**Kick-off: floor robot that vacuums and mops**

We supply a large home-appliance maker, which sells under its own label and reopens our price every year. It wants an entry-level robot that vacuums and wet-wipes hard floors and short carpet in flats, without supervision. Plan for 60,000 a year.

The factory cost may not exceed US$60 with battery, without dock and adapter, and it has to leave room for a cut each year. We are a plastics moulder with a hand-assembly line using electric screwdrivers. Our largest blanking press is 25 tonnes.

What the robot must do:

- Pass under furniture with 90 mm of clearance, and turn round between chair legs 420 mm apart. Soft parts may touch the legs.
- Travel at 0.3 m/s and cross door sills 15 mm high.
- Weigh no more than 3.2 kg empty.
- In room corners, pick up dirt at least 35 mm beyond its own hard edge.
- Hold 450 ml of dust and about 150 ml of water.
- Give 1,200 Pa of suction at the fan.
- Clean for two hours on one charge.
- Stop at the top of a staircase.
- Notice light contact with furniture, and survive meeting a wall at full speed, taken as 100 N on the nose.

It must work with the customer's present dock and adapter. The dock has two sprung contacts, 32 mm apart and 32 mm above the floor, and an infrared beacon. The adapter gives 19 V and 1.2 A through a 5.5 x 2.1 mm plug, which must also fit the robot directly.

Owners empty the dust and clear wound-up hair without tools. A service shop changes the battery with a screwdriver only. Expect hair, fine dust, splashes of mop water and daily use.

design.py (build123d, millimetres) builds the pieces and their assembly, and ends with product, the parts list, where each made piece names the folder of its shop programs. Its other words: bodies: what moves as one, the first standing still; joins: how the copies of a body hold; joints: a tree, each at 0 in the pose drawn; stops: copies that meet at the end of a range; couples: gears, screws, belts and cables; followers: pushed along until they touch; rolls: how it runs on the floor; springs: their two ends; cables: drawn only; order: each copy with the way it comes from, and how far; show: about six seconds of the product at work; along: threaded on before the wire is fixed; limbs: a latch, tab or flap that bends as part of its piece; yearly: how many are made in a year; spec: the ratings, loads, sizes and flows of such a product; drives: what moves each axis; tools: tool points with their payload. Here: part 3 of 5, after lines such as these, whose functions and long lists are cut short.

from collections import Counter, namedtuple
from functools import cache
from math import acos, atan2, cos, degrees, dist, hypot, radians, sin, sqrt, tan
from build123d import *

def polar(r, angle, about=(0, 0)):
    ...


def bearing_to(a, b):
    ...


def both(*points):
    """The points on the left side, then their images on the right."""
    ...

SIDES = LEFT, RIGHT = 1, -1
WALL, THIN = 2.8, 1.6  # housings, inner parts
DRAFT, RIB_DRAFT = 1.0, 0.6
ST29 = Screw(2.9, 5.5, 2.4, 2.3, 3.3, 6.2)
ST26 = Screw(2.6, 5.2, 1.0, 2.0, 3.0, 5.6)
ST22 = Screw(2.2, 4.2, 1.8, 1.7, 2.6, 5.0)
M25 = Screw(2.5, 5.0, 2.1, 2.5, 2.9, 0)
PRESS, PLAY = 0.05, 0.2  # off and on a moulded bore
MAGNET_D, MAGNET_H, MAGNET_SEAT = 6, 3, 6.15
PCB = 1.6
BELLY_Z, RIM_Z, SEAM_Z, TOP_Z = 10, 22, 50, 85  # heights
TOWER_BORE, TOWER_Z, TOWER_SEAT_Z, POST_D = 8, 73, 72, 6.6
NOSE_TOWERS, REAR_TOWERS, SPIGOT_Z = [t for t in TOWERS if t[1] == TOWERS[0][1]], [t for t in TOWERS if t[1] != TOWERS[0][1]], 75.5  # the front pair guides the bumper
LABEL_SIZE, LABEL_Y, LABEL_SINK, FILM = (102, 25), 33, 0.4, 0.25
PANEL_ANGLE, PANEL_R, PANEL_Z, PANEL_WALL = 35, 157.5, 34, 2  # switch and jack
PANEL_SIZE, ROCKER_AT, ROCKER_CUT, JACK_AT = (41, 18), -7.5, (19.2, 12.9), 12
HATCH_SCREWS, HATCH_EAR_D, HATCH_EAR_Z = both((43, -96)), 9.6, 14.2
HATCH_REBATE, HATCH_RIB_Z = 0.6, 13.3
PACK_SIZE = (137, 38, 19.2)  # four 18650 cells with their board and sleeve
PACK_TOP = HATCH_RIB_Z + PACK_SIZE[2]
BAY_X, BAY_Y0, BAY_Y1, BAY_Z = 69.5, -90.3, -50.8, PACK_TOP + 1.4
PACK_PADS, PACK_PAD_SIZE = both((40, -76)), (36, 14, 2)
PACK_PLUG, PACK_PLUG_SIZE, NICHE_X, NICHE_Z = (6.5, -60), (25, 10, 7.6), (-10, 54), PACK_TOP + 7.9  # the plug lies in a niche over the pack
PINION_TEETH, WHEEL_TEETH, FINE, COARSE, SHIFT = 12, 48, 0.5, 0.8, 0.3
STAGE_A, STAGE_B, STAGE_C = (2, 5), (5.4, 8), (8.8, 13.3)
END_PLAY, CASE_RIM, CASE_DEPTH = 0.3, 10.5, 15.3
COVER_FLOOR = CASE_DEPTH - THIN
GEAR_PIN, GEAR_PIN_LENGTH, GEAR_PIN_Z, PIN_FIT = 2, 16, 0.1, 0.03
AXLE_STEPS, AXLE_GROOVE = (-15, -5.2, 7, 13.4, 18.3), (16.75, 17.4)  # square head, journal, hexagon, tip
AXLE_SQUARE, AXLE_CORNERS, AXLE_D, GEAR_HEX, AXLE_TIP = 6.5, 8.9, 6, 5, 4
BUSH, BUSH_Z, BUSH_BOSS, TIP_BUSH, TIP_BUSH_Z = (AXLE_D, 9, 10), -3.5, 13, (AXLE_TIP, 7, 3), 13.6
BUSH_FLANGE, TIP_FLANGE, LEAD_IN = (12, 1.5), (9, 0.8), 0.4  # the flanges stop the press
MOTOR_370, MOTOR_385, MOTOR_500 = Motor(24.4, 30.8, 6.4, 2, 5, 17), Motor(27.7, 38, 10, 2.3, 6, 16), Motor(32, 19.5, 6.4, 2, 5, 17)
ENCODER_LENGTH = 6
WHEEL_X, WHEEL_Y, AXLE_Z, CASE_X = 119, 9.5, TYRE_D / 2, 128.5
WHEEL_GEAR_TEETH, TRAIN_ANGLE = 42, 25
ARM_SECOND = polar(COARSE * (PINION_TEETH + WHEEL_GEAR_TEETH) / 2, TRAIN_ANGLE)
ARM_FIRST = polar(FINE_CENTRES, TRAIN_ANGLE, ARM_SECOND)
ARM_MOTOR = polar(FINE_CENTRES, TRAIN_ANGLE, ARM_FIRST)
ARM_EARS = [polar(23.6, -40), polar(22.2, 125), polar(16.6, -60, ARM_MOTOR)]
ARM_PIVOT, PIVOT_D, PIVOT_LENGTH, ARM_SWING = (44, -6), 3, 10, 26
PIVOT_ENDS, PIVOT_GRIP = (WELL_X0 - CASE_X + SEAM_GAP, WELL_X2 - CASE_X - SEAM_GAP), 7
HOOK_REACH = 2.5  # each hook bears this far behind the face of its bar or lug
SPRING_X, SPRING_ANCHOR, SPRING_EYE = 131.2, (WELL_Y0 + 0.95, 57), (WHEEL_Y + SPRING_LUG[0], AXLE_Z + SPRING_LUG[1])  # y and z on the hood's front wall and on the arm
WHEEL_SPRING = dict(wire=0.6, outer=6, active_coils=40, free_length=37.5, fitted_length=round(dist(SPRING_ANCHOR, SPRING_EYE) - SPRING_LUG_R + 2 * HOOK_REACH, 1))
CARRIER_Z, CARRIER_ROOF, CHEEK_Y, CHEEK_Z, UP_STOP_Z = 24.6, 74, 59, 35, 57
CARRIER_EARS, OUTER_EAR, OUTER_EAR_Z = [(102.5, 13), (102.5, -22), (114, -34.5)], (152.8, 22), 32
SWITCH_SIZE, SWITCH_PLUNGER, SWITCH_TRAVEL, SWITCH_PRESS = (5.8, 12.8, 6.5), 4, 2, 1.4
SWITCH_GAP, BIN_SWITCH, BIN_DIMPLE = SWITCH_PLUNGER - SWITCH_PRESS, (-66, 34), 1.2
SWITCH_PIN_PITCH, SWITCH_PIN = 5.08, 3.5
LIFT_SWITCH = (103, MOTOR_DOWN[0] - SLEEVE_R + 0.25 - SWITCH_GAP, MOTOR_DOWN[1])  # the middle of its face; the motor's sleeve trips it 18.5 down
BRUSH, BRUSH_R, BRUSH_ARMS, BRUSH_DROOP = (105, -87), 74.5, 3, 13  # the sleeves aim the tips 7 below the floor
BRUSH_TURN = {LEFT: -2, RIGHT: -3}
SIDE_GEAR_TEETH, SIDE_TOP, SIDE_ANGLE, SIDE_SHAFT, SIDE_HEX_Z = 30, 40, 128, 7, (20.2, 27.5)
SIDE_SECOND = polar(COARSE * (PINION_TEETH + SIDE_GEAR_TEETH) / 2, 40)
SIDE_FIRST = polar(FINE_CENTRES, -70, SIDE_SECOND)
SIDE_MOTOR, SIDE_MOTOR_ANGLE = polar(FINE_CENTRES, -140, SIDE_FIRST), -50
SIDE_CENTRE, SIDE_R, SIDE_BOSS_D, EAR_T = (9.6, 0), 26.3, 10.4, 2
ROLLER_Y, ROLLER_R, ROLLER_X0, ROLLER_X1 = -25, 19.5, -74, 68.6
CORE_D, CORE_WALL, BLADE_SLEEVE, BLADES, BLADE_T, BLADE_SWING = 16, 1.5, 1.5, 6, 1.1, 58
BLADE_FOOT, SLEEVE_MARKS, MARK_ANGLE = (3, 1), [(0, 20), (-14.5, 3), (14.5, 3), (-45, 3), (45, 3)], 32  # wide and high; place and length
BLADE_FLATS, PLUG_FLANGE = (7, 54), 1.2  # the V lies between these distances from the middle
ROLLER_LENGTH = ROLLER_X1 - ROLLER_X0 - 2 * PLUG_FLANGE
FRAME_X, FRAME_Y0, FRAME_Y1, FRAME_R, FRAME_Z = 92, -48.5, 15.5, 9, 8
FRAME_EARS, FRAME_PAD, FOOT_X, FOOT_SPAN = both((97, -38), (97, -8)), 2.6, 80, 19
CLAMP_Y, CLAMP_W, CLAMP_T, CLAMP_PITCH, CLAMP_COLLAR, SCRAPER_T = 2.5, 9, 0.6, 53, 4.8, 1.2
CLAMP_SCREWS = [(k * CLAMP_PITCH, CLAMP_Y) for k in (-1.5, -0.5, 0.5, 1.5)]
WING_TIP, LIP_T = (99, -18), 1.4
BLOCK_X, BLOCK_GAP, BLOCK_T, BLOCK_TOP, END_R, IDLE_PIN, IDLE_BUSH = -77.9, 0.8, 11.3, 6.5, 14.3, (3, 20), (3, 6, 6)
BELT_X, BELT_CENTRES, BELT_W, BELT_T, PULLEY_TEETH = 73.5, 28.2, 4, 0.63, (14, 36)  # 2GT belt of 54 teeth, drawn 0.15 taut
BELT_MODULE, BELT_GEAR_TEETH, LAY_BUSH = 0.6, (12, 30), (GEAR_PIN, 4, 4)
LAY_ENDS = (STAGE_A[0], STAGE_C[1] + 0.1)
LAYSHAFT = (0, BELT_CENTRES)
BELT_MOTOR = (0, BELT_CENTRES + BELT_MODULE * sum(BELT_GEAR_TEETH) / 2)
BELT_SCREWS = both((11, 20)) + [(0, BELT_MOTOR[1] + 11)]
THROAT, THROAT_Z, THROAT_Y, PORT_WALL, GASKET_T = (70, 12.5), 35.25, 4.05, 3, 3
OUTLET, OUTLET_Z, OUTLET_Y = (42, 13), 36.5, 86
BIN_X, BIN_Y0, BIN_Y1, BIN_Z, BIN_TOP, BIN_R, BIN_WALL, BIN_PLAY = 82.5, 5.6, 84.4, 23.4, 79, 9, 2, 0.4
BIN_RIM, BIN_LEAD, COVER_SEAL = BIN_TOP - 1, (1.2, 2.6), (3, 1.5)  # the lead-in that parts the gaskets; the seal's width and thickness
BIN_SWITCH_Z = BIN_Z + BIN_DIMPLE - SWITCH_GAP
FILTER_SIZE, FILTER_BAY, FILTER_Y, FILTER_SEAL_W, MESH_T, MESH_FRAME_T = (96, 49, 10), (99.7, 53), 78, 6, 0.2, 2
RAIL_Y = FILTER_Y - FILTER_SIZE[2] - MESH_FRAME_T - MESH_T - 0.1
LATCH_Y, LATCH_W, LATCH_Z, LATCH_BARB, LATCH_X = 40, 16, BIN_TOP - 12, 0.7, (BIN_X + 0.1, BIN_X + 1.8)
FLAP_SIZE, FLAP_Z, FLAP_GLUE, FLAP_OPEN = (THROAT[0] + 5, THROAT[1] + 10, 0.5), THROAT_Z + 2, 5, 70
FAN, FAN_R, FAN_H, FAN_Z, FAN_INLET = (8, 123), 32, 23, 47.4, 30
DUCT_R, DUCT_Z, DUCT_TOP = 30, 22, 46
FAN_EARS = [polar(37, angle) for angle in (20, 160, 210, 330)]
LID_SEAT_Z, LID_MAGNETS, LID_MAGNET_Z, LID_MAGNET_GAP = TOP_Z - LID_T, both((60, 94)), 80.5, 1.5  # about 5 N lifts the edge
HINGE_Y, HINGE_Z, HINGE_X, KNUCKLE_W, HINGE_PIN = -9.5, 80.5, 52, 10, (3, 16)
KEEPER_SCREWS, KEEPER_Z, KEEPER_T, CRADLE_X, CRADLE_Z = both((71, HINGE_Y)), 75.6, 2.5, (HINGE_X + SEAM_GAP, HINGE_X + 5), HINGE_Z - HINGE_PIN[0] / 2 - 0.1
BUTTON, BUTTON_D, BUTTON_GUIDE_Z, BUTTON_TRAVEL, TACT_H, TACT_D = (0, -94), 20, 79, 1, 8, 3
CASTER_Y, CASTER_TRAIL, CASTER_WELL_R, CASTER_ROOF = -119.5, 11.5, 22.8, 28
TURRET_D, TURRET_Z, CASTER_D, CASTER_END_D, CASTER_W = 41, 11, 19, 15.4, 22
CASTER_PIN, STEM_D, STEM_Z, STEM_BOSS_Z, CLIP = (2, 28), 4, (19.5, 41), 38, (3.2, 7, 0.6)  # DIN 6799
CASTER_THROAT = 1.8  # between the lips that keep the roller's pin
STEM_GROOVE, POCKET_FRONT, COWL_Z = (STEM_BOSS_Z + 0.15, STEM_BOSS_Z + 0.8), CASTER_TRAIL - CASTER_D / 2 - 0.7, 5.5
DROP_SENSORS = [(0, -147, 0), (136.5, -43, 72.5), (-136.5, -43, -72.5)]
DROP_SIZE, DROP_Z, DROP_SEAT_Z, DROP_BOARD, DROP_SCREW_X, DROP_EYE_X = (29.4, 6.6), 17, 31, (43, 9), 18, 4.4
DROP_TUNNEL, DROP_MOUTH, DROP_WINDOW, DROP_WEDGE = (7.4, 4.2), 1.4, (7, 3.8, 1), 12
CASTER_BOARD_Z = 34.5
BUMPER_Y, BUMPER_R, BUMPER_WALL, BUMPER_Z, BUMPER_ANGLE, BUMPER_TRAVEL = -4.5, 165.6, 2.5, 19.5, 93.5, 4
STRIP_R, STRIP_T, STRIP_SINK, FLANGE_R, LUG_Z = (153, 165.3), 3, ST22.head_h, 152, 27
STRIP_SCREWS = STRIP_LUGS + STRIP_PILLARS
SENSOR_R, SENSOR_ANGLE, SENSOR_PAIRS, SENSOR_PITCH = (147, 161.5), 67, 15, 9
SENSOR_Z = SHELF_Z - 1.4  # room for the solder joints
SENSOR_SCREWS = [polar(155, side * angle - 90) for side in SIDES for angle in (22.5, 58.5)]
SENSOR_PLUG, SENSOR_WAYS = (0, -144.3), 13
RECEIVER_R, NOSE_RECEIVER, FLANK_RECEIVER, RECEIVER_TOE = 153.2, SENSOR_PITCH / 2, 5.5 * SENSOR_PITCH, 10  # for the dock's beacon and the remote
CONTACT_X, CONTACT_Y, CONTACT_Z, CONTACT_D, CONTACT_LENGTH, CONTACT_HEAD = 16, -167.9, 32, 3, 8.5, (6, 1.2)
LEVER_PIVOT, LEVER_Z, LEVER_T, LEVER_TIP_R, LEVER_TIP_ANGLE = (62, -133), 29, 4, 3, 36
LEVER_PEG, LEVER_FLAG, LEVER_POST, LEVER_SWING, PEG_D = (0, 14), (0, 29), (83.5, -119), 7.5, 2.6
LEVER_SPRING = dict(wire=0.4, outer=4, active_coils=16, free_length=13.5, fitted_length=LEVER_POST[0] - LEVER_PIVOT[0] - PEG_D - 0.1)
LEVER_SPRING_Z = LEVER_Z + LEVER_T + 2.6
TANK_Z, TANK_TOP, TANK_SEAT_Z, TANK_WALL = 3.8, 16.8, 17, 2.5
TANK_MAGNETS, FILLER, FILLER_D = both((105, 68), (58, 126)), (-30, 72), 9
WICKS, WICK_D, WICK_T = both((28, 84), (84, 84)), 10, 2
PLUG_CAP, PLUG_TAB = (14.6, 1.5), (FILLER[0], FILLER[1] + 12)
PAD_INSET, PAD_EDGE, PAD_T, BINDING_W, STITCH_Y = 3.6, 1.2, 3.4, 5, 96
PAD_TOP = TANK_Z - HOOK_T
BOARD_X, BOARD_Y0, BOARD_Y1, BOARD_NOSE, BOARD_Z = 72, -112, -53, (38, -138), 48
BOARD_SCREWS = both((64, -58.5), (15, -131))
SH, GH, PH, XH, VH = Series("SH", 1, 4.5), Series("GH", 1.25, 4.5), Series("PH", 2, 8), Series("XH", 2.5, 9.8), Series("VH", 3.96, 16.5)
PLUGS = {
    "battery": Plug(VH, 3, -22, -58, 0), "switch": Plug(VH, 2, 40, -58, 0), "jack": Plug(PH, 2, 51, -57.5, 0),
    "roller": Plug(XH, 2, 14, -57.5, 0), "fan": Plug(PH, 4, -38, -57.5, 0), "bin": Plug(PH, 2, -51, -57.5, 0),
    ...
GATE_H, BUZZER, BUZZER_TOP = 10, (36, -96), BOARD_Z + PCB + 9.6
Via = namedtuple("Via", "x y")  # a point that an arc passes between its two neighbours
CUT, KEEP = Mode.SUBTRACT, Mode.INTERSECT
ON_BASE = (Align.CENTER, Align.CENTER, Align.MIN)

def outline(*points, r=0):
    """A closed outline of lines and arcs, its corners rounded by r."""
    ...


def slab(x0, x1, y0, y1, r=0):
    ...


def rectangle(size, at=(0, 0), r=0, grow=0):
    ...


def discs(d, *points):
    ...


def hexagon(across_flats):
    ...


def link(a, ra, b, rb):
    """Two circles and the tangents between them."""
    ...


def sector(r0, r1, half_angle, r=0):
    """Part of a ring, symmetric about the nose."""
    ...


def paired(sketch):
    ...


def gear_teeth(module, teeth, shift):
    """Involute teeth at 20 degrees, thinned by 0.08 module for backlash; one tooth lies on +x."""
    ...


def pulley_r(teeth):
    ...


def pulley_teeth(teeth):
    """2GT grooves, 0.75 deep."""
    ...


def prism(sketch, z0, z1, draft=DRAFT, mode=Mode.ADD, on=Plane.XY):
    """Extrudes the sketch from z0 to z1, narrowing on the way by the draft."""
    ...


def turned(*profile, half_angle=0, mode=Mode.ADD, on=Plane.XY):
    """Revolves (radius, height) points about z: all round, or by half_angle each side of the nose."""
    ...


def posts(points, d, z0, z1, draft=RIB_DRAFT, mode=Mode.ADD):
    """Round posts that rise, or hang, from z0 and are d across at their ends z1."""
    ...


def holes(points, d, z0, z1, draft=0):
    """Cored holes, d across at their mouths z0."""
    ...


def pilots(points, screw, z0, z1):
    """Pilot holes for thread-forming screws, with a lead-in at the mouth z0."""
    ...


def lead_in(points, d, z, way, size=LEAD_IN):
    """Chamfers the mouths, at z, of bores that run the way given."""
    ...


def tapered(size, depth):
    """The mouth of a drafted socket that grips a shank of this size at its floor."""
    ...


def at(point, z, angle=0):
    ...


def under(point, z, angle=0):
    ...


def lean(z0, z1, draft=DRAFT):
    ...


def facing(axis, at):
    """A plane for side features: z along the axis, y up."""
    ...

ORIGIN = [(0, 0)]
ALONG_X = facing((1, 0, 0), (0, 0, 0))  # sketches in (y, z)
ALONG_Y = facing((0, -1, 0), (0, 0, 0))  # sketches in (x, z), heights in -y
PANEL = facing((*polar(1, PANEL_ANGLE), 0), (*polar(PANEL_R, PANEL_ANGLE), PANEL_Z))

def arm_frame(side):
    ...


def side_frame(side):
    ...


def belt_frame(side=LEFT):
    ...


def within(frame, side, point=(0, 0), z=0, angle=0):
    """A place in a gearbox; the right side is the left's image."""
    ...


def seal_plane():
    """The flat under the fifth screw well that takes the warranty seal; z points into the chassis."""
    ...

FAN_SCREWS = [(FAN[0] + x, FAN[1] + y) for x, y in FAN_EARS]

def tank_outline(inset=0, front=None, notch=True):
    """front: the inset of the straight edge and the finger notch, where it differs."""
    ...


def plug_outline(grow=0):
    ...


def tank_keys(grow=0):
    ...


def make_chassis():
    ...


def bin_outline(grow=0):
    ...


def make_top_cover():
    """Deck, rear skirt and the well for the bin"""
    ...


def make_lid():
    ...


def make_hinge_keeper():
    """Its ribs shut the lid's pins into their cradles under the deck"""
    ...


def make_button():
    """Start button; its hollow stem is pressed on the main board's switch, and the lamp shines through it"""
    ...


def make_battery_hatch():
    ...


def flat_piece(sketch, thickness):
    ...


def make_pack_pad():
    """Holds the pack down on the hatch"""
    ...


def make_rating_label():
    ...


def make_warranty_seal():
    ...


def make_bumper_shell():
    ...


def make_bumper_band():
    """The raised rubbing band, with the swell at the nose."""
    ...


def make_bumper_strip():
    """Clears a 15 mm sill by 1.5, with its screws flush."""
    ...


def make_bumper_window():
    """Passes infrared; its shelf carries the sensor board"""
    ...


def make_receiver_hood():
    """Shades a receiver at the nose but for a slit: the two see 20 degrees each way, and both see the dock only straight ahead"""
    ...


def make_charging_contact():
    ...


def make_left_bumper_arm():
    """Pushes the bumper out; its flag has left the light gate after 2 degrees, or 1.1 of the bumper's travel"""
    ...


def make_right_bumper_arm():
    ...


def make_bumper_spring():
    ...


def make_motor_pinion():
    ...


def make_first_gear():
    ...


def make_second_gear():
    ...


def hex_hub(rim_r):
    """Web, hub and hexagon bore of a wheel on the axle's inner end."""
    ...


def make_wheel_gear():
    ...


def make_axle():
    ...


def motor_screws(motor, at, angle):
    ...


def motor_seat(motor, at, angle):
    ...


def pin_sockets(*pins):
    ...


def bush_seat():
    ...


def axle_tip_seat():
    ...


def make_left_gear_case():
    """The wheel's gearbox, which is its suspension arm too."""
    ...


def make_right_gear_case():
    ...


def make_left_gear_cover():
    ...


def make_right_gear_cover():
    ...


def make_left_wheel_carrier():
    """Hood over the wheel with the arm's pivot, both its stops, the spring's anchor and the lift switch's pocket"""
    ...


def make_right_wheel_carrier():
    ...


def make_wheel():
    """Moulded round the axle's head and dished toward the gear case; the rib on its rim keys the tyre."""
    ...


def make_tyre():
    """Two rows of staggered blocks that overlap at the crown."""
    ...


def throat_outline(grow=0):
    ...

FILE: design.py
def make_roller_core():
    with BuildPart() as core:
        prism(discs(CORE_D) - discs(CORE_D - 2 * CORE_WALL), -ROLLER_LENGTH / 2, ROLLER_LENGTH / 2, 0)
    return core.part


def blade_angle(z):
    """How far a blade has swung from its place at the ends."""
    near, far = BLADE_FLATS
    t = min(max((far - abs(z)) / (far - near), 0), 1)
    return -BLADE_SWING * t * t * (3 - 2 * t)


@cache
def make_roller_blades():
    half, root, stations = ROLLER_LENGTH / 2, CORE_D / 2 + BLADE_SLEEVE / 2, 29
    skin = CORE_D / 2 + BLADE_SLEEVE
    flank = [(root, BLADE_FOOT[0] / 2), (skin + BLADE_FOOT[1] - 0.3, BLADE_FOOT[0] / 2), (skin + BLADE_FOOT[1], BLADE_T / 2 + 0.2), (ROLLER_R - 0.01, BLADE_T / 2 - 0.1)]
    section = outline(*[(r, -side) for r, side in flank], *flank[::-1])
    heights = [half * (2 * k / (stations - 1) - 1) for k in range(stations)]
    with BuildPart() as blades:
        blade = loft([Location((0, 0, z), (0, 0, blade_angle(z))) * section for z in heights], mode=Mode.PRIVATE)
        prism(discs(2 * skin) - discs(CORE_D), -half, half, 0)
        for angle in (MARK_ANGLE, MARK_ANGLE + 180):  # shallow pockets in a row between the blades
            marks = Sketch() + [rectangle((3, length), (0, z), 0.6) for z, length in SLEEVE_MARKS]
            prism(marks, skin + 0.1, skin - 0.6, 20, CUT, facing((*polar(1, angle), 0), (0, 0, 0)))
        with PolarLocations(0, BLADES):
            add(blade)
    return blades.part


def plug_blank(length):
    r = CORE_D / 2 - CORE_WALL - 0.02
    turned((0, PLUG_FLANGE), (CORE_D / 2, PLUG_FLANGE), (CORE_D / 2, 0), (r, 0), (r - lean(0, length, RIB_DRAFT), 0.5 - length), (r - 0.6, -length), (0, -length))


def make_drive_plug():
    """The axle's four corners reach 0.9 past the flats of its square, whose taper lets the roller tilt 7 degrees to come out"""
    floor = BELT_X + AXLE_STEPS[0] - END_PLAY - ROLLER_X1 + PLUG_FLANGE
    with BuildPart() as plug:
        plug_blank(11)
        prism(rectangle((AXLE_SQUARE, AXLE_SQUARE), grow=0.4), floor + 6, floor, 2, CUT)
        turned((0, PLUG_FLANGE), (5.6, PLUG_FLANGE), (5.2, floor + 6), (3.4, floor + 4.8), (0, floor + 4.8), mode=CUT)
    return plug.part


def make_idle_plug():
    with BuildPart() as plug:
        plug_blank(11)
        prism(discs(9.8) - discs(6.2), -11, -0.8, RIB_DRAFT, CUT)
        holes(ORIGIN, IDLE_PIN[0] - PRESS, PLUG_FLANGE, PLUG_FLANGE - IDLE_PIN[1] / 2)
    return plug.part


def make_end_block():
    """The roller's free bearing: with its finger latch pressed, it swings down about its toe; z runs toward the roller."""
    box = lambda inset: outline((inset - 12, inset - 11.3), (13.5 - 0.7 * inset, inset - 11.3), (18 - inset, 0.2 * inset - 1), (18 - inset, BLOCK_TOP - inset), (inset - 12, BLOCK_TOP - inset), r=1)
    body = lambda inset: (box(inset) + discs(2 * (END_R - inset))) & slab(inset - 12, 20, -20, BLOCK_TOP - inset)
    latch = outline((-11, BLOCK_TOP), (-13, BLOCK_TOP), Via(-14.8, 5.6), (-15.5, 3.6), (-15.5, -2), (-16.6, -4.4), (-16.6, -5), (-15.5, -5), (-15.5, -10.8), (-14.2, -10.8),
                    (-14.2, 3.6), Via(-13.8, 4.6), (-12.8, BLOCK_TOP - 1.5), (-11, BLOCK_TOP - 1.5))
    boss_end = ROLLER_X0 - BLOCK_X - END_PLAY
    with BuildPart() as block:
        prism(body(0) + latch + slab(17, 19.4, 0, 2.4), -BLOCK_GAP, -BLOCK_T, RIB_DRAFT)
        prism(body(1.7), -BLOCK_T, -BLOCK_GAP - 1.8, RIB_DRAFT, CUT)
        prism(discs(BUSH_BOSS - 0.2), -BLOCK_GAP, boss_end)
        posts(ORIGIN, 7.4, -BLOCK_GAP - 1.8, -8.5)
        holes(ORIGIN, tapered(IDLE_BUSH[1], IDLE_BUSH[2]), boss_end, boss_end - IDLE_BUSH[2], RIB_DRAFT)
        holes(ORIGIN, IDLE_PIN[0] + 1.4, boss_end, -7, DRAFT)
    return block.part


def belt_case_outline(inset=0):
    return link((0, 0), END_R - inset, BELT_MOTOR, END_R - inset)


def make_belt_case():
    """Its belly shows as the fixed end block."""
    foot = FOOT_X - BELT_X
    with BuildPart() as case:
        prism(belt_case_outline(), 0, CASE_RIM, RIB_DRAFT)
        prism(paired(slab(END_R - 1, FOOT_SPAN + 3.6, EAR_T, 2 * EAR_T)), 0, CASE_RIM, RIB_DRAFT)
        prism(belt_case_outline(1.6), CASE_RIM, THIN, RIB_DRAFT, CUT)
        prism(paired(link((FOOT_SPAN, foot), ST22.clearance / 2, (FOOT_SPAN, CASE_RIM + 1), ST22.clearance / 2 + 0.1)), -3 * EAR_T, 0, 0, CUT, ALONG_Y)
        posts(BELT_SCREWS, ST22.boss, THIN, CASE_RIM)
        posts([LAYSHAFT], 5, THIN, STAGE_A[0] - 0.1)
        bush_seat()
        motor_seat(MOTOR_385, BELT_MOTOR, 0)
        holes([LAYSHAFT], GEAR_PIN + PIN_FIT, CASE_RIM, 0)
        pilots(BELT_SCREWS, ST22, CASE_RIM, THIN)
    return case.part


def make_belt_cover():
    with BuildPart() as cover:
        prism(belt_case_outline(0.1), CASE_RIM, CASE_DEPTH)
        prism(belt_case_outline(1.6), CASE_RIM, COVER_FLOOR, mode=CUT)
        posts(BELT_SCREWS, ST22.boss, COVER_FLOOR, CASE_RIM)
        pin_sockets(LAYSHAFT)
        lead_in([LAYSHAFT], GEAR_PIN + PIN_FIT, COVER_FLOOR, 1)
        axle_tip_seat()
        holes(BELT_SCREWS, ST22.clearance, CASE_RIM, CASE_DEPTH, RIB_DRAFT)
    return cover.part

def make_lay_gear():
    """Gear and small pulley in one, on two oiled bushes that stop on a step in its bore"""
    with BuildPart() as gear:
        prism(gear_teeth(BELT_MODULE, BELT_GEAR_TEETH[1], -SHIFT), STAGE_A[0], MOTOR_385.reach, 0)
        prism(discs(13) - discs(7.2), STAGE_A[0], MOTOR_385.reach - 1.8, 3, CUT)
        posts(ORIGIN, 9.4, MOTOR_385.reach, STAGE_C[0])
        prism(pulley_teeth(PULLEY_TEETH[0]), STAGE_C[0], LAY_ENDS[1], 0)
        holes(ORIGIN, LAY_BUSH[1] - 1, 0, CASE_DEPTH)
        for end, way in zip(LAY_ENDS, SIDES):
            holes(ORIGIN, LAY_BUSH[1] - PRESS, end, end + way * LAY_BUSH[2])
            lead_in(ORIGIN, LAY_BUSH[1] - PRESS, end, way, 0.3)
    return gear.part


def make_roller_pulley():
    r = pulley_r(PULLEY_TEETH[1])
    with BuildPart() as pulley:
        prism(pulley_teeth(PULLEY_TEETH[1]), *STAGE_C, 0)
        prism(discs(2 * r + 1.6), STAGE_C[0], STAGE_C[0] - 1, 0)
        hex_hub(r - 2.6)
    return pulley.part


def make_scraper():
    """A lip behind the roller, with a wing at each end."""
    y0, y1, (tip_x, tip_y) = CLAMP_Y - CLAMP_W / 2, CLAMP_Y + CLAMP_W / 2, WING_TIP
    bend = FRAME_X - 4
    left = [(bend, y0), Via(bend + 2.4, y0 - 0.7), (bend + 4.2, y0 - 2.4), (tip_x + 0.9, tip_y), (tip_x - 0.4, tip_y - 0.6), (bend + 3, y0 - 3.1), Via(bend + 1.7, y0 - 1.9), (bend, y0 - LIP_T)]
    right = [Via(-p.x, p.y) if isinstance(p, Via) else (-p[0], p[1]) for p in left[::-1]]
    with BuildPart() as scraper:
        prism(outline(*left, *right), FRAME_Z, 0, 0)
        prism(paired(outline((bend, 0), (bend + 6, 3.8), (tip_x + 2, 3.8), (tip_x + 2, 0))), -5, 25, 0, CUT, ALONG_Y)
        prism(slab(-FRAME_X, FRAME_X, y0 - LIP_T, y1), FRAME_Z, FRAME_Z + SCRAPER_T, 0)
        holes(CLAMP_SCREWS, CLAMP_COLLAR + PLAY, FRAME_Z, FRAME_Z + SCRAPER_T)
    return scraper.part


def clamp_outline():
    return rectangle((2 * FRAME_X, CLAMP_W - 0.1), r=1.2) - discs(ST26.clearance, *[(x, 0) for x, _ in CLAMP_SCREWS])


def make_clamp_strip():
    return flat_piece(clamp_outline(), CLAMP_T)


# ---------------------------------------------------------------- caster and drop sensors


def pocket_outline(grow):
    cheek, front, back = CASTER_W / 2 + 0.4 + grow, POCKET_FRONT - grow, TURRET_D / 2 + 3
    return outline((cheek, back), (-cheek, back), (-cheek, front + 1.8), Via(0, front), (cheek, front + 1.8))


def caster_pocket(mode):
    prism(pocket_outline(0.1), COWL_Z - 1, 16.6, RIB_DRAFT, mode)


def make_caster_turret():
    r, axle_z, front, cowl_z = TURRET_D / 2, CASTER_D / 2, POCKET_FRONT, COWL_Z
    with BuildPart() as turret:
        # Cowl, cheeks and the ribs that lift it over edges
        prism(pocket_outline(2.2) + rectangle((CASTER_PIN[1] + 3.6, 6.4), (0, CASTER_TRAIL), 1), TURRET_Z + 1, cowl_z, 4)
        ribs = [slab(x - 1.7, x + 1.7, -16, front + 1) for x in (-7.4, 0, 7.4)] + [link((side * 9.5, 2), 1.3, (side * 17.5, -7), 1.3) for side in SIDES]
        prism(Sketch() + ribs, TURRET_Z + 1, cowl_z, 8)
        with Locations((0, 6)):
            turned((0, cowl_z), (7, cowl_z), Via(16, cowl_z + 1.7), (25, TURRET_Z + 1.5), (0, TURRET_Z + 1.5), mode=KEEP)
        prism(discs(TURRET_D - 0.4), TURRET_Z + 1.5, cowl_z, mode=KEEP)
        turned((0, TURRET_Z), (r - 0.7, TURRET_Z), (r, TURRET_Z + 0.8), (r - 0.15, 22), (r - 1.7, 22), (r - 1.9, TURRET_Z + 2), (4, TURRET_Z + 2), (3.8, CASTER_ROOF - 1), (0, CASTER_ROOF - 1))
        caster_pocket(CUT)
        d, reach = CASTER_PIN[0], CASTER_PIN[1] / 2 + 0.1
        funnel = outline(*[(CASTER_TRAIL + side * half, z) for side in SIDES for half, z in ((CASTER_THROAT / 2, axle_z), (CASTER_THROAT / 2, axle_z - 1.2), (d / 2 + 0.2, cowl_z - 1))[::side]])
        prism(discs(d + PIN_FIT, (CASTER_TRAIL, axle_z)) + funnel, -reach, reach, 0, CUT, ALONG_X)  # the pin snaps in past two lips
        holes(ORIGIN, STEM_D - PRESS, CASTER_ROOF - 1, STEM_Z[0])
    return turret.part


def stem_profile():
    r, collar_r, (z0, z1) = STEM_D / 2, 3.6, STEM_Z
    return [(0, z0), (r - 0.3, z0), (r, z0 + 0.4), (r, CASTER_ROOF - 1), (collar_r, CASTER_ROOF - 1), (collar_r, CASTER_ROOF), (r, CASTER_ROOF), (r, z1 - 0.4), (r - 0.3, z1), (0, z1)]


def make_caster_stem():
    """Its collar carries the nose; a clip in the groove keeps it in"""
    with BuildPart() as stem:
        turned(*stem_profile())
        prism(discs(2 * STEM_D) - discs(CLIP[0]), *STEM_GROOVE, 0, CUT)
    return stem.part


def make_caster_half():
    """Half of the barrel roller; a peg of each half enters the other."""
    r, end_r, half, wall, peg_y = CASTER_D / 2, CASTER_END_D / 2, CASTER_W / 2, 1.8, 5.9
    with BuildPart() as shell:
        turned((1.1, -half), (end_r, 0.4 - half), Via(r, 0), (end_r, half - 0.4), (1.1, half), (1.1, half - wall), (end_r - wall + 0.3, half - wall - 0.3), Via(r - wall, 0),
               (end_r - wall + 0.3, wall + 0.3 - half), (1.1, wall - half), half_angle=90, on=Plane((0, 0, 0), x_dir=(0, -1, 0), z_dir=(1, 0, 0)))
        with BuildPart():
            posts([(0, peg_y), (0, -peg_y)], 3.8, r, 0)
            Sphere(r - wall / 2, mode=KEEP)
        posts([(0, peg_y)], 1.5, 0, -1.8)
        holes([(0, -peg_y)], 1.6, 0, 2.2)
    return shell.part


def make_drop_housing():
    """Opaque: a wall runs from the board to the face between its two light tunnels, each with a ledge for its window."""
    height = DROP_SEAT_Z - DROP_Z
    with BuildPart() as housing:
        prism(rectangle(DROP_SIZE, r=1.8), height, 0, RIB_DRAFT)
        prism(rectangle(DROP_BOARD, r=2), height, height + THIN, 0)
        tunnels = paired(rectangle(DROP_TUNNEL, (DROP_EYE_X, 0)))
        prism(tunnels, height + THIN, DROP_MOUTH, RIB_DRAFT, CUT)
        prism(paired(rectangle((4, 5), (DROP_EYE_X + 0.9, 0))), height + THIN, height + THIN - 0.6, mode=CUT)  # clears the solder joints
        prism(tunnels, 0, DROP_MOUTH, 20, CUT)
        holes(both((11.5, 0)), 3.8, height + THIN, 1.8, RIB_DRAFT)
        holes(both((11.5, 0)), 3, 0, 0.3)
        holes(both((DROP_SCREW_X, 0)), ST22.clearance, height, height + THIN)
    return housing.part


def make_drop_window():
    """Passes infrared. A wedge, thick toward the wall between the tunnels, which turns emitter and receiver 7 degrees toward one spot of the floor"""
    length, _, thin = DROP_WINDOW
    thick = thin + length * tan(radians(DROP_WEDGE))
    with BuildPart() as window:
        prism(rectangle(DROP_WINDOW), 0, thick)
        prism(outline((-length / 2, thick), (length / 2, thin), (length / 2, thick)), -length, length, 0, CUT, ALONG_Y)
    return window.part


# ---------------------------------------------------------------- bin and fan duct


def outlet_outline(grow=0):
    return rectangle(OUTLET, (FAN[0], OUTLET_Z), 1 + grow, grow)


def bin_ports():
    """The inlet and the outlet, each with a chamfer outside."""
    with BuildPart() as ports:
        for port, face, way in ((throat_outline, -BIN_Y0, -1), (outlet_outline, -BIN_Y1, 1)):
            prism(port(), face, face + way * 3.5, 0, on=ALONG_Y)
            prism(port(1.3), face, face + way * 1.5, 45, on=ALONG_Y)
            prism(port(1.3), face, face - way * 20, 0, on=ALONG_Y)
    return ports.part


def make_dust_bin():
    """Holds about 475 ml ahead of the filter, which stands in rails at the back; chamfers at its foot and ports ride over the gaskets."""
    floor, x, front = BIN_Z + BIN_WALL, FILTER_BAY[0] / 2, RAIL_Y
    rail = outline((x - 3, front), (x - 3, front - 2.1), (x + 2.1, front - 2.1), (x + 2.1, BIN_Y1 - 1.4), (x, BIN_Y1 - 1.4), (x, FILTER_Y + 2.1), (x - 4.5, FILTER_Y + 2.1),
                   (x - 4.5, FILTER_Y), (x, FILTER_Y), (x, front))
    with BuildPart() as bin_:
        prism(bin_outline(), BIN_RIM, BIN_Z + BIN_LEAD[1])
        prism(bin_outline(-lean(BIN_RIM, BIN_Z + BIN_LEAD[1])), BIN_Z + BIN_LEAD[1], BIN_Z, degrees(atan2(*BIN_LEAD)))
        prism(bin_outline(-BIN_WALL), BIN_RIM, floor, mode=CUT)
        prism(paired(rail), floor, BIN_RIM, RIB_DRAFT)
        posts([BIN_SWITCH], 9, floor, floor + BIN_DIMPLE)
        holes([BIN_SWITCH], 6, BIN_Z, BIN_Z + BIN_DIMPLE, DRAFT)
        tip = LATCH_X[0] + 0.15 + LATCH_BARB
        prism(paired(outline((BIN_X - 1, LATCH_Z), (tip, LATCH_Z), (tip, LATCH_Z + 0.6), (BIN_X - 1, LATCH_Z + 4))), 4 - LATCH_Y, -4 - LATCH_Y, 0, on=ALONG_Y)  # barbs for the cover
        add(bin_ports(), mode=CUT)
    return bin_.part


def latch_window():
    return slab(LATCH_Y - 4.3, LATCH_Y + 4.3, LATCH_Z - 0.05, LATCH_Z + 3.4)


def make_bin_cover():
    """Two tabs latch it on the bin, which finger and thumb lift by its pockets; suction draws it down on its seal."""
    top = BIN_TOP + 2
    pockets = lambda grow: paired(slab(5 - grow, 27 + grow, 22 - grow, 52 + grow, 5 + grow))
    with BuildPart() as cover:
        prism(bin_outline() + rectangle((2 * LATCH_X[1], LATCH_W), (0, LATCH_Y)), BIN_TOP, top, 3)
        prism(paired(slab(*LATCH_X, LATCH_Y - LATCH_W / 2, LATCH_Y + LATCH_W / 2)), BIN_TOP, LATCH_Z - 4, RIB_DRAFT)
        prism(latch_window(), -LATCH_X[1], LATCH_X[1], 0, CUT, ALONG_X)
        lip = bin_outline(-COVER_SEAL[0]) - bin_outline(-COVER_SEAL[0] - 1.5) - slab(-FILTER_BAY[0] / 2 - 3.2, FILTER_BAY[0] / 2 + 3.2, FILTER_Y - 5, BIN_Y1)
        prism(lip, BIN_TOP, BIN_TOP - 4)
        prism(pockets(BIN_WALL), BIN_TOP, BIN_TOP - 9, 2)
        prism(pockets(0), top, BIN_TOP - 9 + BIN_WALL, 2, CUT)
        for y in (FILTER_Y - FILTER_SIZE[2] / 2, FILTER_Y - FILTER_SIZE[2] - MESH_FRAME_T / 2):  # ribs that bear on the filter's seal and on the mesh's frame
            prism(rectangle((FILTER_BAY[0] + 0.4, 2), (0, y)), BIN_TOP, BIN_Z + BIN_WALL + FILTER_BAY[1])
    return cover.part


def make_cover_seal():
    """Soft closed-cell foam under the cover, squeezed by a third on the bin's rim and on the tops of the filter's rails."""
    (width, thickness), x = COVER_SEAL, FILTER_BAY[0] / 2
    return flat_piece(bin_outline() - bin_outline(-width) + paired(slab(x, x + width, RAIL_Y - 2, BIN_Y1 - 1)), thickness)


def make_mesh_frame():
    width, height, bar, columns, rows = FILTER_BAY[0] - PLAY, FILTER_BAY[1], 4, 3, 2
    pane = ((width - bar) / columns, (height - bar) / rows)
    with BuildPart() as frame:
        prism(rectangle((width, height), r=1), 0, MESH_FRAME_T, 2)
        with GridLocations(*pane, columns, rows):
            prism(rectangle(pane, r=2, grow=-bar / 2), MESH_FRAME_T, 0, 2, CUT)
    return frame.part


def make_inlet_flap():
    """Hangs from its top edge inside the bin; the air lifts it."""
    return flat_piece(rectangle(FLAP_SIZE, r=2), FLAP_SIZE[2])


def port_gasket(size):
    return flat_piece(rectangle(size, r=1 + PORT_WALL, grow=PORT_WALL) - rectangle(size, r=1), GASKET_T)


def make_throat_gasket():
    return port_gasket(THROAT)


def make_outlet_gasket():
    return port_gasket(OUTLET)


def make_filter_seal():
    """Stretched round the filter's frame; the rails, the floor and the cover squeeze it by a quarter to two fifths."""
    return flat_piece(rectangle(FILTER_SIZE, r=1, grow=GASKET_T) - rectangle(FILTER_SIZE), FILTER_SEAL_W)


def make_fan_gasket():
    return flat_piece(discs(2 * FAN_R) - discs(2 * DUCT_R - 3.6), 2)


def make_fan_duct():
    """A cup under the blower's inlet, with a tunnel to the bin."""
    width = OUTLET[0] / 2 + PORT_WALL
    with BuildPart() as duct:
        prism(discs(2 * DUCT_R, FAN), DUCT_TOP, DUCT_Z)
        ears = [link(ear, 3.6, polar(DUCT_R, bearing_to(FAN, ear), FAN), 5) for ear in FAN_SCREWS]
        prism(discs(2 * FAN_R + 2, FAN) + ears, DUCT_TOP, DUCT_TOP - EAR_T, 0)
        prism(slab(FAN[0] - width, FAN[0] + width, OUTLET_Y, FAN[1] - 10), DUCT_TOP, OUTLET_Z - OUTLET[1] / 2 - PORT_WALL, RIB_DRAFT)
        holes([FAN], 2 * DUCT_R - 3.6, DUCT_TOP, DUCT_Z + 1.8, DRAFT)
        prism(outlet_outline(), -OUTLET_Y, -FAN[1] + 10, RIB_DRAFT, CUT, ALONG_Y)
        holes(FAN_SCREWS, ST29.clearance, DUCT_TOP, DUCT_TOP - EAR_T)
    return duct.part


# ---------------------------------------------------------------- mop


@cache
def make_tank_tray():
    """Holds 150 ml, which seeps through four wicks into the pad."""
    rim, floor = TANK_TOP - TANK_WALL, TANK_Z + TANK_WALL
    wick_top = PAD_TOP + WICK_T
    with BuildPart() as tray:
        prism(tank_outline() - tank_keys(), rim, TANK_Z, 3)
        prism(tank_outline(TANK_WALL), rim, floor, 3, CUT)
        # Baffles and wick seats
        prism(paired(slab(14.3, 15.7, 62, 114) + slab(44.3, 45.7, 62, 116) + slab(74.3, 75.7, 92, 120)), floor, rim, RIB_DRAFT)
        holes(WICKS, 0.9 * WICK_D, TANK_Z, wick_top)
        holes(WICKS, 1.2, TANK_Z, rim)
    return tray.part


def make_tank_top():
    """Welded on the tray; it bridges the finger notch as a grip. The filler ends flush with the ceiling, so no air is trapped"""
    under = TANK_TOP - TANK_WALL
    with BuildPart() as top:
        prism(tank_outline(notch=False) - tank_keys(), under, TANK_TOP, 3)
        prism(tank_outline(TANK_WALL + 0.15) - tank_outline(TANK_WALL + 1.45) - slab(-22, 22, 110, 140), under, under - 1.5, 4)
        posts(TANK_MAGNETS, MAGNET_D + 3, under, TANK_TOP - MAGNET_H - 1.4)
        holes(TANK_MAGNETS, MAGNET_SEAT, TANK_TOP, TANK_TOP - MAGNET_H)
        holes([FILLER], FILLER_D, TANK_TOP, under, RIB_DRAFT)
        lead_in([FILLER], FILLER_D, TANK_TOP, -1)
        holes([(PLUG_TAB[0], PLUG_TAB[1] + 5)], 14, TANK_TOP, TANK_TOP - 1, 45)  # a nail gets under the plug's tab
    return top.part


def make_tank_plug():
    """Stands proud of the tank, with a pull tab. Its wall is squeezed by a sixth; a pinhole lets in the air that takes the water's place"""
    r, cap = FILLER_D / 2 + 0.3, PLUG_CAP[1]
    with BuildPart() as plug:
        prism(Pos(-FILLER[0], -FILLER[1]) * plug_outline(), 0, cap, 3)
        turned((0, 0), (r, 0), (r, -3.5), (r - 0.8, -4.5), (0, -4.5))
        holes(ORIGIN, 2 * (r - 2), cap, -2.9, DRAFT)
        holes(ORIGIN, 0.8, 0, -4.5)
    return plug.part


def make_wick():
    return flat_piece(discs(WICK_D), WICK_T)


def make_mop_pad():
    return flat_piece(tank_outline(PAD_INSET + BINDING_W, PAD_EDGE + BINDING_W), PAD_T)


def make_pad_binding():
    return flat_piece(tank_outline(PAD_INSET, PAD_EDGE) - tank_outline(PAD_INSET + BINDING_W, PAD_EDGE + BINDING_W), PAD_T)


# ---------------------------------------------------------------- boards


def main_board_outline():
    nose_x, nose_y = BOARD_NOSE
    corners = [(BOARD_X, BOARD_Y1), (BOARD_X, BOARD_Y0), (nose_x, BOARD_Y0), (nose_x, nose_y)]
    return outline(*corners, *[(-x, y) for x, y in corners[::-1]], r=2) - discs(3.2, *BOARD_SCREWS)


def plug_way(plug, way):
    return polar((way - (plug.ways - 1) / 2) * plug.series.pitch, plug.angle, (plug.x, plug.y))


def make_main_board():
    power_pins = [plug_way(p, way) for p in PLUGS.values() if p.series == VH for way in range(p.ways)]
    return flat_piece(main_board_outline() - discs(1.7, *power_pins), PCB)


def bumper_board_outline():
    """Parts up, as it is made; it hangs upside down in the bumper."""
    return sector(*SENSOR_R, SENSOR_ANGLE, 1.5) + slab(-14, 14, -SENSOR_R[0] - 2, SENSOR_PLUG[1] + 4, 1.5) - discs(2.7, *SENSOR_SCREWS)


def make_bumper_board():
    return flat_piece(bumper_board_outline(), PCB)


def drop_board_outline():
    return rectangle(DROP_BOARD, r=2) - discs(2.7, *both((DROP_SCREW_X, 0)))


def make_drop_board():
    return flat_piece(drop_board_outline(), PCB)


# ---------------------------------------------------------------- bought parts


@cache
def screw(size, length, head_d=None):
    """Pan head with a cross recess; tapping screws are pointed."""
    r, head_r, h = size.d / 2, (head_d or size.head_d) / 2, size.head_h
    point, tip_r = (0.3, r - 0.3) if size is M25 else (0.8 * size.d, 0.1 * size.d)
    with BuildPart() as part:
        turned((0, -length), (tip_r, -length), (r, point - length), (r, 0), (head_r, 0), (head_r, 0.55 * h), (0.66 * head_r, h), (0, h))
        prism(rectangle((size.d, 0.25 * size.d)) + rectangle((0.25 * size.d, size.d)), h, 0.45 * h, 0, CUT)
    return part.part


@cache
def dowel(d, length, edge=None):
    with BuildPart() as pin:
        Cylinder(d / 2, length, align=ON_BASE)
        chamfer(pin.edges().filter_by(GeomType.CIRCLE), edge or 0.1 * d)
    return pin.part


def bush(bore, outside, length, flange=None):
    with BuildPart() as part:
        prism(discs(outside) - discs(bore + 0.03), 0, length, 0)
        chamfer(part.edges().filter_by(GeomType.CIRCLE), min(0.3, 0.1 * bore))
        if flange:
            prism(discs(flange[0]) - discs(outside - 1), length - flange[1], length, 0)
    return part.part


def motor_can(motor, tail=0):
    """Face at z = 0, with two tapped holes; tail: the encoder's cap."""
    r, end = motor.d / 2, -motor.length
    with BuildPart() as can:
        turned((0, THIN), (motor.boss / 2, THIN), (motor.boss / 2, 0), (r - 0.8, 0), (r, -0.8), (r, end), (0, end))
        prism(discs(motor.d - 1 if tail else 8), end, end - (tail or 1.5), 0)
        if not tail:
            prism(paired(rectangle((0.6, 2.4), (r - 3.5, 0))), end, end - 3.5, 0)
        holes(ORIGIN, motor.shaft + 0.06, THIN, end + 1)
        holes(motor_screws(motor, (0, 0), 0), M25.d, 0, -3.5)
    return can.part


def motor_shaft(motor):
    with BuildPart() as shaft:
        prism(discs(motor.shaft), 1.1 - motor.length, motor.reach, 0)
        chamfer(shaft.edges().sort_by(Axis.Z)[-1], 0.2)
    return shaft.part


def make_blower():
    """Scroll housing, inlet below, outlet to the rear, on four rubber-bushed feet."""
    nozzle = lambda inset: slab(10 + inset, 29 - inset, 0, FAN_R - 1 + inset)
    foot = DUCT_TOP - FAN_Z
    with BuildPart() as blower:
        prism(discs(2 * FAN_R) + nozzle(0), 0, FAN_H - 6, 0)
        prism(discs(40), FAN_H - 6, FAN_H, 0)
        prism(Sketch() + [link(ear, 3.6, polar(FAN_R - 2, bearing_to((0, 0), ear)), 4) for ear in FAN_EARS], 0, 1.5, 0)
        prism(discs(7, *FAN_EARS), foot, 0, 0)
        prism(discs(2 * FAN_R - 3) + nozzle(1.5), 1.5, FAN_H - 7.5, 0, CUT)
        holes(ORIGIN, FAN_INLET, 0, 2)
        holes(ORIGIN, 3.06, 2, FAN_H - 1)
        holes(FAN_EARS, ST29.clearance, foot, 1.5)
    return blower.part


def make_impeller():
    with BuildPart() as impeller:
        turned((0, 7), (3, 7), (7, FAN_H - 9.3), (26, FAN_H - 9.3), (26, FAN_H - 8), (1.5, FAN_H - 8), (1.5, FAN_H - 1.1), (0, FAN_H - 1.1))
        with PolarLocations(0, 9):
            prism(outline((13, 0), Via(18, 5), polar(25.8, 33), polar(25.8, 35.5), Via(17.4, 5.9), (12.4, 0.9)), 2.3, FAN_H - 9, 0)
    return impeller.part


def make_battery():
    length, width, height = PACK_SIZE
    with BuildPart() as pack:
        prism(rectangle((width, height), (0, height / 2), 6), -length / 2, length / 2, 0, on=ALONG_X)
    return pack.part


def make_pack_plug():
    """Both halves, mated, with their latch."""
    length, width, height = PACK_PLUG_SIZE
    with BuildPart() as plug:
        Box(length, width, height, align=ON_BASE)
        prism(rectangle((10, width)) - rectangle((10, 4)), height, height - 2, 0, CUT)
    return plug.part


def make_belt():
    small, large = (pulley_r(teeth) for teeth in PULLEY_TEETH)
    return flat_piece(link((0, 0), large + BELT_T, LAYSHAFT, small + BELT_T) - link((0, 0), large, LAYSHAFT, small), BELT_W)


def make_filter():
    """Pleated media in a card frame."""
    width, height, depth = FILTER_SIZE
    pleats = 24
    zigzag = [((k / (2 * pleats) - 0.5) * (width - 3), 0.5 + (k % 2) * (depth - 2.5)) for k in range(2 * pleats + 1)]
    with BuildPart() as cartridge:
        prism(rectangle((width, height)) - rectangle((width, height), grow=-2), 0, depth, 0)
        prism(outline(*zigzag, *[(x, z + 1.5) for x, z in zigzag[::-1]]), 1 - height / 2, height / 2 - 1, 0, on=ALONG_Y)
    return cartridge.part


def make_microswitch():
    """Its plunger points down, and its three pins up."""
    with BuildPart() as switch:
        prism(rectangle(SWITCH_SIZE), 0, SWITCH_SIZE[2], 0)
        prism(Sketch() + [rectangle((0.9, 0.4), (0, k * SWITCH_PIN_PITCH)) for k in (-1, 0, 1)], SWITCH_SIZE[2], SWITCH_SIZE[2] + SWITCH_PIN, 0)
        holes(ORIGIN, 2.1, 0, 3 + SWITCH_TRAVEL)
    return switch.part


def plunger(d, z0, z1):
    with BuildPart() as pin:
        prism(discs(d), z0, z1, 0)
    return pin.part


def make_start_switch():
    with BuildPart() as switch:
        Box(6, 6, 3.6, align=ON_BASE)
        holes(ORIGIN, TACT_D + 0.1, 3.6, 1.8 - BUTTON_TRAVEL)
    return switch.part


def make_light_gate():
    with BuildPart() as gate:
        Box(6, 12.5, GATE_H, align=ON_BASE)
        prism(rectangle((7, 5)), 2.5, GATE_H, 0, CUT)
    return gate.part


@cache
def connector(series, ways):
    """A JST header with its keyed plug in it."""
    _, pitch, height = series
    length, depth = (ways - 1) * pitch + min(1.95 * pitch, 3.9), 2.2 * pitch
    with BuildPart() as part:
        Box(length, depth, 0.75 * height, align=ON_BASE)
        Box(length - 0.6 * pitch, 0.7 * depth, height, align=ON_BASE)
        prism(rectangle((length / 3, 0.3), (0, depth / 2)), 0.25 * height, height, 0, CUT)
    return part.part


def make_rocker_switch():
    with BuildPart() as switch:
        prism(rectangle((21, 15)), 0, 2, 0)
        prism(rectangle((19, 12.7)), 0, -11, 0)
        prism(paired(rectangle((0.8, 4.8), (3.5, 0))), -11, -17.1, 0)
        prism(outline((-8.3, 2), (8.3, 2), (8.3, 5.1), (-8.3, 3.1)), -5, 5, 0, on=ALONG_Y)
    return switch.part


def make_jack():
    with BuildPart() as jack:
        turned((0, -13), (3.25, -13), (3.25, -8), (4, -8), (4, 0), (5, 0), (5, 2), (2.85, 2), (2.85, -7), (1, -7), (1, 1), (0, 1))
    return jack.part


def make_jack_nut():
    return flat_piece(hexagon(13) - discs(8), 4)


def make_clip():
    groove, outside, thickness = CLIP
    return flat_piece(discs(outside) - discs(groove) - outline((0, 0), (1.9, 1.3), (4, 1.9), (4, -1.9), (1.9, -1.3)), thickness)


# ---------------------------------------------------------------- places

Train = namedtuple("Train", "output second first rotor")


def meshed(angle, teeth, other_teeth, way):
    """The angle of a gear that lies in the direction way from a gear at this angle."""
    return way + 180 + 180 / other_teeth - (angle - way) * teeth / other_teeth


def train(frame, side, angle, teeth, second, first, motor):
    a2 = meshed(angle, teeth, PINION_TEETH, bearing_to((0, 0), second))
    a1 = meshed(a2, WHEEL_TEETH, PINION_TEETH, bearing_to(second, first))
    a0 = meshed(a1, WHEEL_TEETH, PINION_TEETH, bearing_to(first, motor))
    return Train(*[within(frame, side, point, 0, turn) for point, turn in (((0, 0), angle), (second, a2), (first, a1), (motor, a0))])


def on_bumper(point):
    return point[0], point[1] + BUMPER_Y


def on_bin_front(z, inside):
    """A plane on the bin's drafted front wall, its z pointing forward."""
    return Location((0, BIN_Y0 + inside + lean(z, BIN_RIM), z), (90 + DRAFT, 0, 0))


def board_plugs(series, ways):
    return [at((p.x, p.y), BOARD_Z + PCB, p.angle) * connector(series, ways) for p in PLUGS.values() if (p.series, p.ways) == (series, ways)]


WHEEL_TRAINS = [train(arm_frame, side, 0, WHEEL_GEAR_TEETH, ARM_SECOND, ARM_FIRST, ARM_MOTOR) for side in SIDES]
BRUSH_TRAINS = [train(side_frame, side, SIDE_ANGLE - 90 - side * BRUSH_TURN[side], SIDE_GEAR_TEETH, SIDE_SECOND, SIDE_FIRST, SIDE_MOTOR) for side in SIDES]
TRAINS = WHEEL_TRAINS + BRUSH_TRAINS
ROLLER_ROTOR = within(belt_frame, LEFT, BELT_MOTOR, 0, meshed(0, *BELT_GEAR_TEETH[::-1], 90))
ROLLER_MIDDLE = belt_frame() * Pos(0, 0, (ROLLER_X0 + ROLLER_X1) / 2 - BELT_X)
END_BLOCK = belt_frame() * Pos(0, 0, BLOCK_X - BELT_X)
WHEELS = [arm_frame(side) * Pos(0, 0, WHEEL_X - CASE_X) for side in SIDES]
HUBS = [at(point, 0, BRUSH_TURN[side] - 90) for side, point in zip(SIDES, both(BRUSH))]
BUMPER, FLAP = Pos(0, BUMPER_Y, 0), on_bin_front(FLAP_Z, BIN_WALL + FLAP_SIZE[2])
CASTER_AXIS = Location((0, CASTER_Y + CASTER_TRAIL, CASTER_D / 2))
DROP_BOARDS = [under((x, y), DROP_SEAT_Z + THIN + PCB, angle) for x, y, angle in DROP_SENSORS] + [under((0, CASTER_Y + CASTER_TRAIL), CASTER_BOARD_Z + PCB)]
BUMPER_BOARD = Location((0, BUMPER_Y, SENSOR_Z), (0, 180, 0))
MICROSWITCHES = [Location((side * LIFT_SWITCH[0], *LIFT_SWITCH[1:]), (90, 0, 0)) for side in SIDES] + [under(BIN_SWITCH, BIN_SWITCH_Z)]
SWITCH_IN = (0, 0, SWITCH_PRESS)
LIGHT_GATES = both((LEVER_PIVOT[0] + LEVER_FLAG[0], LEVER_PIVOT[1] + LEVER_FLAG[1]))
FILTER_Z = BIN_Z + BIN_WALL + FILTER_BAY[1] / 2
DROP_HOUSINGS = [at((x, y), DROP_Z, angle) for x, y, angle in DROP_SENSORS]
NOSE_RECEIVERS = [(polar(RECEIVER_R, side * NOSE_RECEIVER - 90), side * (NOSE_RECEIVER + RECEIVER_TOE)) for side in SIDES]  # place and angle on their board
WHEEL_SPRING_ENDS = [[(side * SPRING_X, *polar(k * WHEEL_SPRING["fitted_length"] - HOOK_REACH, bearing_to(SPRING_ANCHOR, SPRING_EYE), SPRING_ANCHOR)) for k in (0, 1)] for side in SIDES]
LEVER_SPRING_ENDS = [[(side * (LEVER_POST[0] - PEG_D / 2 - 0.05 - k * LEVER_SPRING["fitted_length"]), LEVER_POST[1], LEVER_SPRING_Z) for k in (0, 1)] for side in SIDES]


def between(a, b):
    return Plane(a, z_dir=Vector(b) - Vector(a)).location


def copies(piece, places):
    return [place * piece for place in places]


if __name__ == "__main__":
    big_screw, long_screw, short_screw, small_screw = screw(ST29, 9.5), screw(ST29, 13), screw(ST22, 6.5), screw(ST22, 9.5)
    magnet, caster_half, axle = dowel(MAGNET_D, MAGNET_H, 0.15), make_caster_half(), make_axle()
    assembly = Compound(children=[
        Location() * make_chassis(),  # Chassis-1
        Location() * make_top_cover(),  # Top cover-1

        *copies(big_screw, [under(p, TOWER_SEAT_Z - WALL) for p in REAR_TOWERS]),  # Case screw
        *copies(long_screw, [under(p, TOWER_SEAT_Z - WALL) for p in NOSE_TOWERS]),  # Nose screw
        Location() * make_lid(),  # Lid-1
        *copies(dowel(*HINGE_PIN), [ALONG_X.location * Pos(HINGE_Y, HINGE_Z, side * HINGE_X - HINGE_PIN[1] / 2) for side in SIDES]),  # Hinge pin
        Location() * make_hinge_keeper(),  # Hinge keeper-1
        *copies(small_screw, [under(p, KEEPER_Z - KEEPER_T) for p in KEEPER_SCREWS]),  # Keeper screw
        *copies(magnet, [at(p, z) for z in (LID_MAGNET_Z, LID_MAGNET_Z - LID_MAGNET_GAP - MAGNET_H) for p in LID_MAGNETS]),  # Lid magnet
        at(BUTTON, 0) * make_button(),  # Button-1
        at((0, (BAY_Y0 + BAY_Y1) / 2), HATCH_RIB_Z) * make_battery(),  # Battery-1
        *copies(make_pack_pad(), [at(p, BAY_Z - PACK_PAD_SIZE[2]) for p in PACK_PADS]),  # Pack pad
        at(PACK_PLUG, PACK_TOP) * make_pack_plug(),  # Pack plug-1
        Location() * make_battery_hatch(),  # Battery hatch-1
        *copies(big_screw, [under(p, BELLY_Z + ST29.head_h) for p in HATCH_SCREWS]),  # Hatch screw
        at((0, LABEL_Y), BELLY_Z + LABEL_SINK - FILM) * make_rating_label(),  # Rating label-1
        seal_plane().location * Pos(0, 0, -FILM) * make_warranty_seal(),  # Warranty seal-1
        PANEL.location * Pos(ROCKER_AT, 0) * make_rocker_switch(),  # Power switch-1
        PANEL.location * Pos(JACK_AT, 0) * make_jack(),  # Jack-1
        PANEL.location * Pos(JACK_AT, 0, -PANEL_WALL - 4.1) * make_jack_nut(),  # Jack nut-1

        BUMPER * make_bumper_shell(),  # Bumper shell-1
        BUMPER * make_bumper_band(),  # Bumper band-1
        BUMPER * make_bumper_window(),  # Bumper window-1
        BUMPER * make_bumper_strip(),  # Bumper strip-1
        *copies(short_screw, [under(on_bumper(p), BUMPER_Z - STRIP_T + STRIP_SINK) for p in STRIP_SCREWS]),  # Strip screw
        BUMPER_BOARD * make_bumper_board(),  # Bumper board-1
        BUMPER_BOARD * at(SENSOR_PLUG, PCB) * connector(GH, SENSOR_WAYS),  # Bumper plug-1
        *copies(make_receiver_hood(), [BUMPER_BOARD * at(p, PCB, angle) for p, angle in NOSE_RECEIVERS]),  # Receiver hood
        *copies(screw(ST22, 13), [under(on_bumper(p), SENSOR_Z - PCB) for p in SENSOR_SCREWS]),  # Window screw
        *copies(make_charging_contact(), [BUMPER * ALONG_Y.location * at(p, -CONTACT_Y) for p in both((CONTACT_X, CONTACT_Z))]),  # Charging contact
        at(both(LEVER_PIVOT)[0], LEVER_Z) * make_left_bumper_arm(),  # Left bumper arm-1
        at(both(LEVER_PIVOT)[1], LEVER_Z) * make_right_bumper_arm(),  # Right bumper arm-1
        *copies(screw(ST22, 9.5, 6.5), [at(p, LEVER_Z + LEVER_T + PLAY) for p in both(LEVER_PIVOT)]),  # Pivot screw
        *copies(make_bumper_spring(), [between(*ends) for ends in LEVER_SPRING_ENDS]),  # Bumper spring

        Location() * make_left_wheel_carrier(),  # Left wheel carrier-1
        Location() * make_right_wheel_carrier(),  # Right wheel carrier-1
        *copies(big_screw, [at(p, CARRIER_Z + EAR_T) for p in both(*CARRIER_EARS)] + [at(p, OUTER_EAR_Z + EAR_T) for p in both(OUTER_EAR)]),  # Carrier screw
        arm_frame(LEFT) * make_left_gear_case(),  # Left gear case-1
        arm_frame(RIGHT) * make_right_gear_case(),  # Right gear case-1
        arm_frame(LEFT) * make_left_gear_cover(),  # Left gear cover-1
        arm_frame(RIGHT) * make_right_gear_cover(),  # Right gear cover-1
        *copies(small_screw, [within(arm_frame, side, p, CASE_RIM + EAR_T) for side in SIDES for p in ARM_EARS]),  # Gear cover screw
        *copies(dowel(PIVOT_D, PIVOT_LENGTH), [within(arm_frame, side, ARM_PIVOT, z) for side in SIDES for z in (PIVOT_ENDS[0] + PIVOT_GRIP - PIVOT_LENGTH, PIVOT_ENDS[1] - PIVOT_GRIP)]),  # Pivot pin
        *copies(motor_can(MOTOR_370, ENCODER_LENGTH), [within(arm_frame, side, ARM_MOTOR, 0, TRAIN_ANGLE + 90) for side in SIDES]),  # Wheel motor
        *copies(motor_shaft(MOTOR_370), [t.rotor for t in WHEEL_TRAINS]),  # Wheel motor shaft
        *copies(make_motor_pinion(), [t.rotor for t in TRAINS]),  # Motor pinion
        *copies(make_first_gear(), [t.first for t in TRAINS]),  # First gear
        *copies(make_second_gear(), [t.second for t in TRAINS]),  # Second gear
        *copies(dowel(GEAR_PIN, GEAR_PIN_LENGTH), [place * Pos(0, 0, GEAR_PIN_Z) for place in [p for t in TRAINS for p in (t.first, t.second)] + [within(belt_frame, LEFT, LAYSHAFT)]]),  # Gear pin
        *copies(screw(M25, 4), [within(frame, side, p, THIN) for frame, sides, *seat in ((arm_frame, SIDES, MOTOR_370, ARM_MOTOR, TRAIN_ANGLE + 90), (side_frame, SIDES, MOTOR_500, SIDE_MOTOR, SIDE_MOTOR_ANGLE), (belt_frame, [LEFT], MOTOR_385, BELT_MOTOR, 0)) for side in sides for p in motor_screws(*seat)]),  # Motor screw
        *copies(make_wheel_gear(), [t.output for t in WHEEL_TRAINS]),  # Wheel gear
        *copies(axle, [arm_frame(LEFT), arm_frame(RIGHT), belt_frame()]),  # Axle
        *copies(bush(*BUSH, BUSH_FLANGE), [place * Pos(0, 0, BUSH_Z) for place in (arm_frame(LEFT), arm_frame(RIGHT), belt_frame())]),  # Axle bush
        *copies(bush(*TIP_BUSH, TIP_FLANGE), [place * Pos(0, 0, TIP_BUSH_Z) for place in (arm_frame(LEFT), arm_frame(RIGHT), belt_frame())]),  # Tip bush
        *copies(make_clip(), [place * Pos(0, 0, AXLE_GROOVE[0] + 0.02) for place in (arm_frame(LEFT), arm_frame(RIGHT), belt_frame())]),  # Axle clip
        *copies(make_wheel(), WHEELS),  # Wheel
        *copies(make_tyre(), WHEELS),  # Tyre
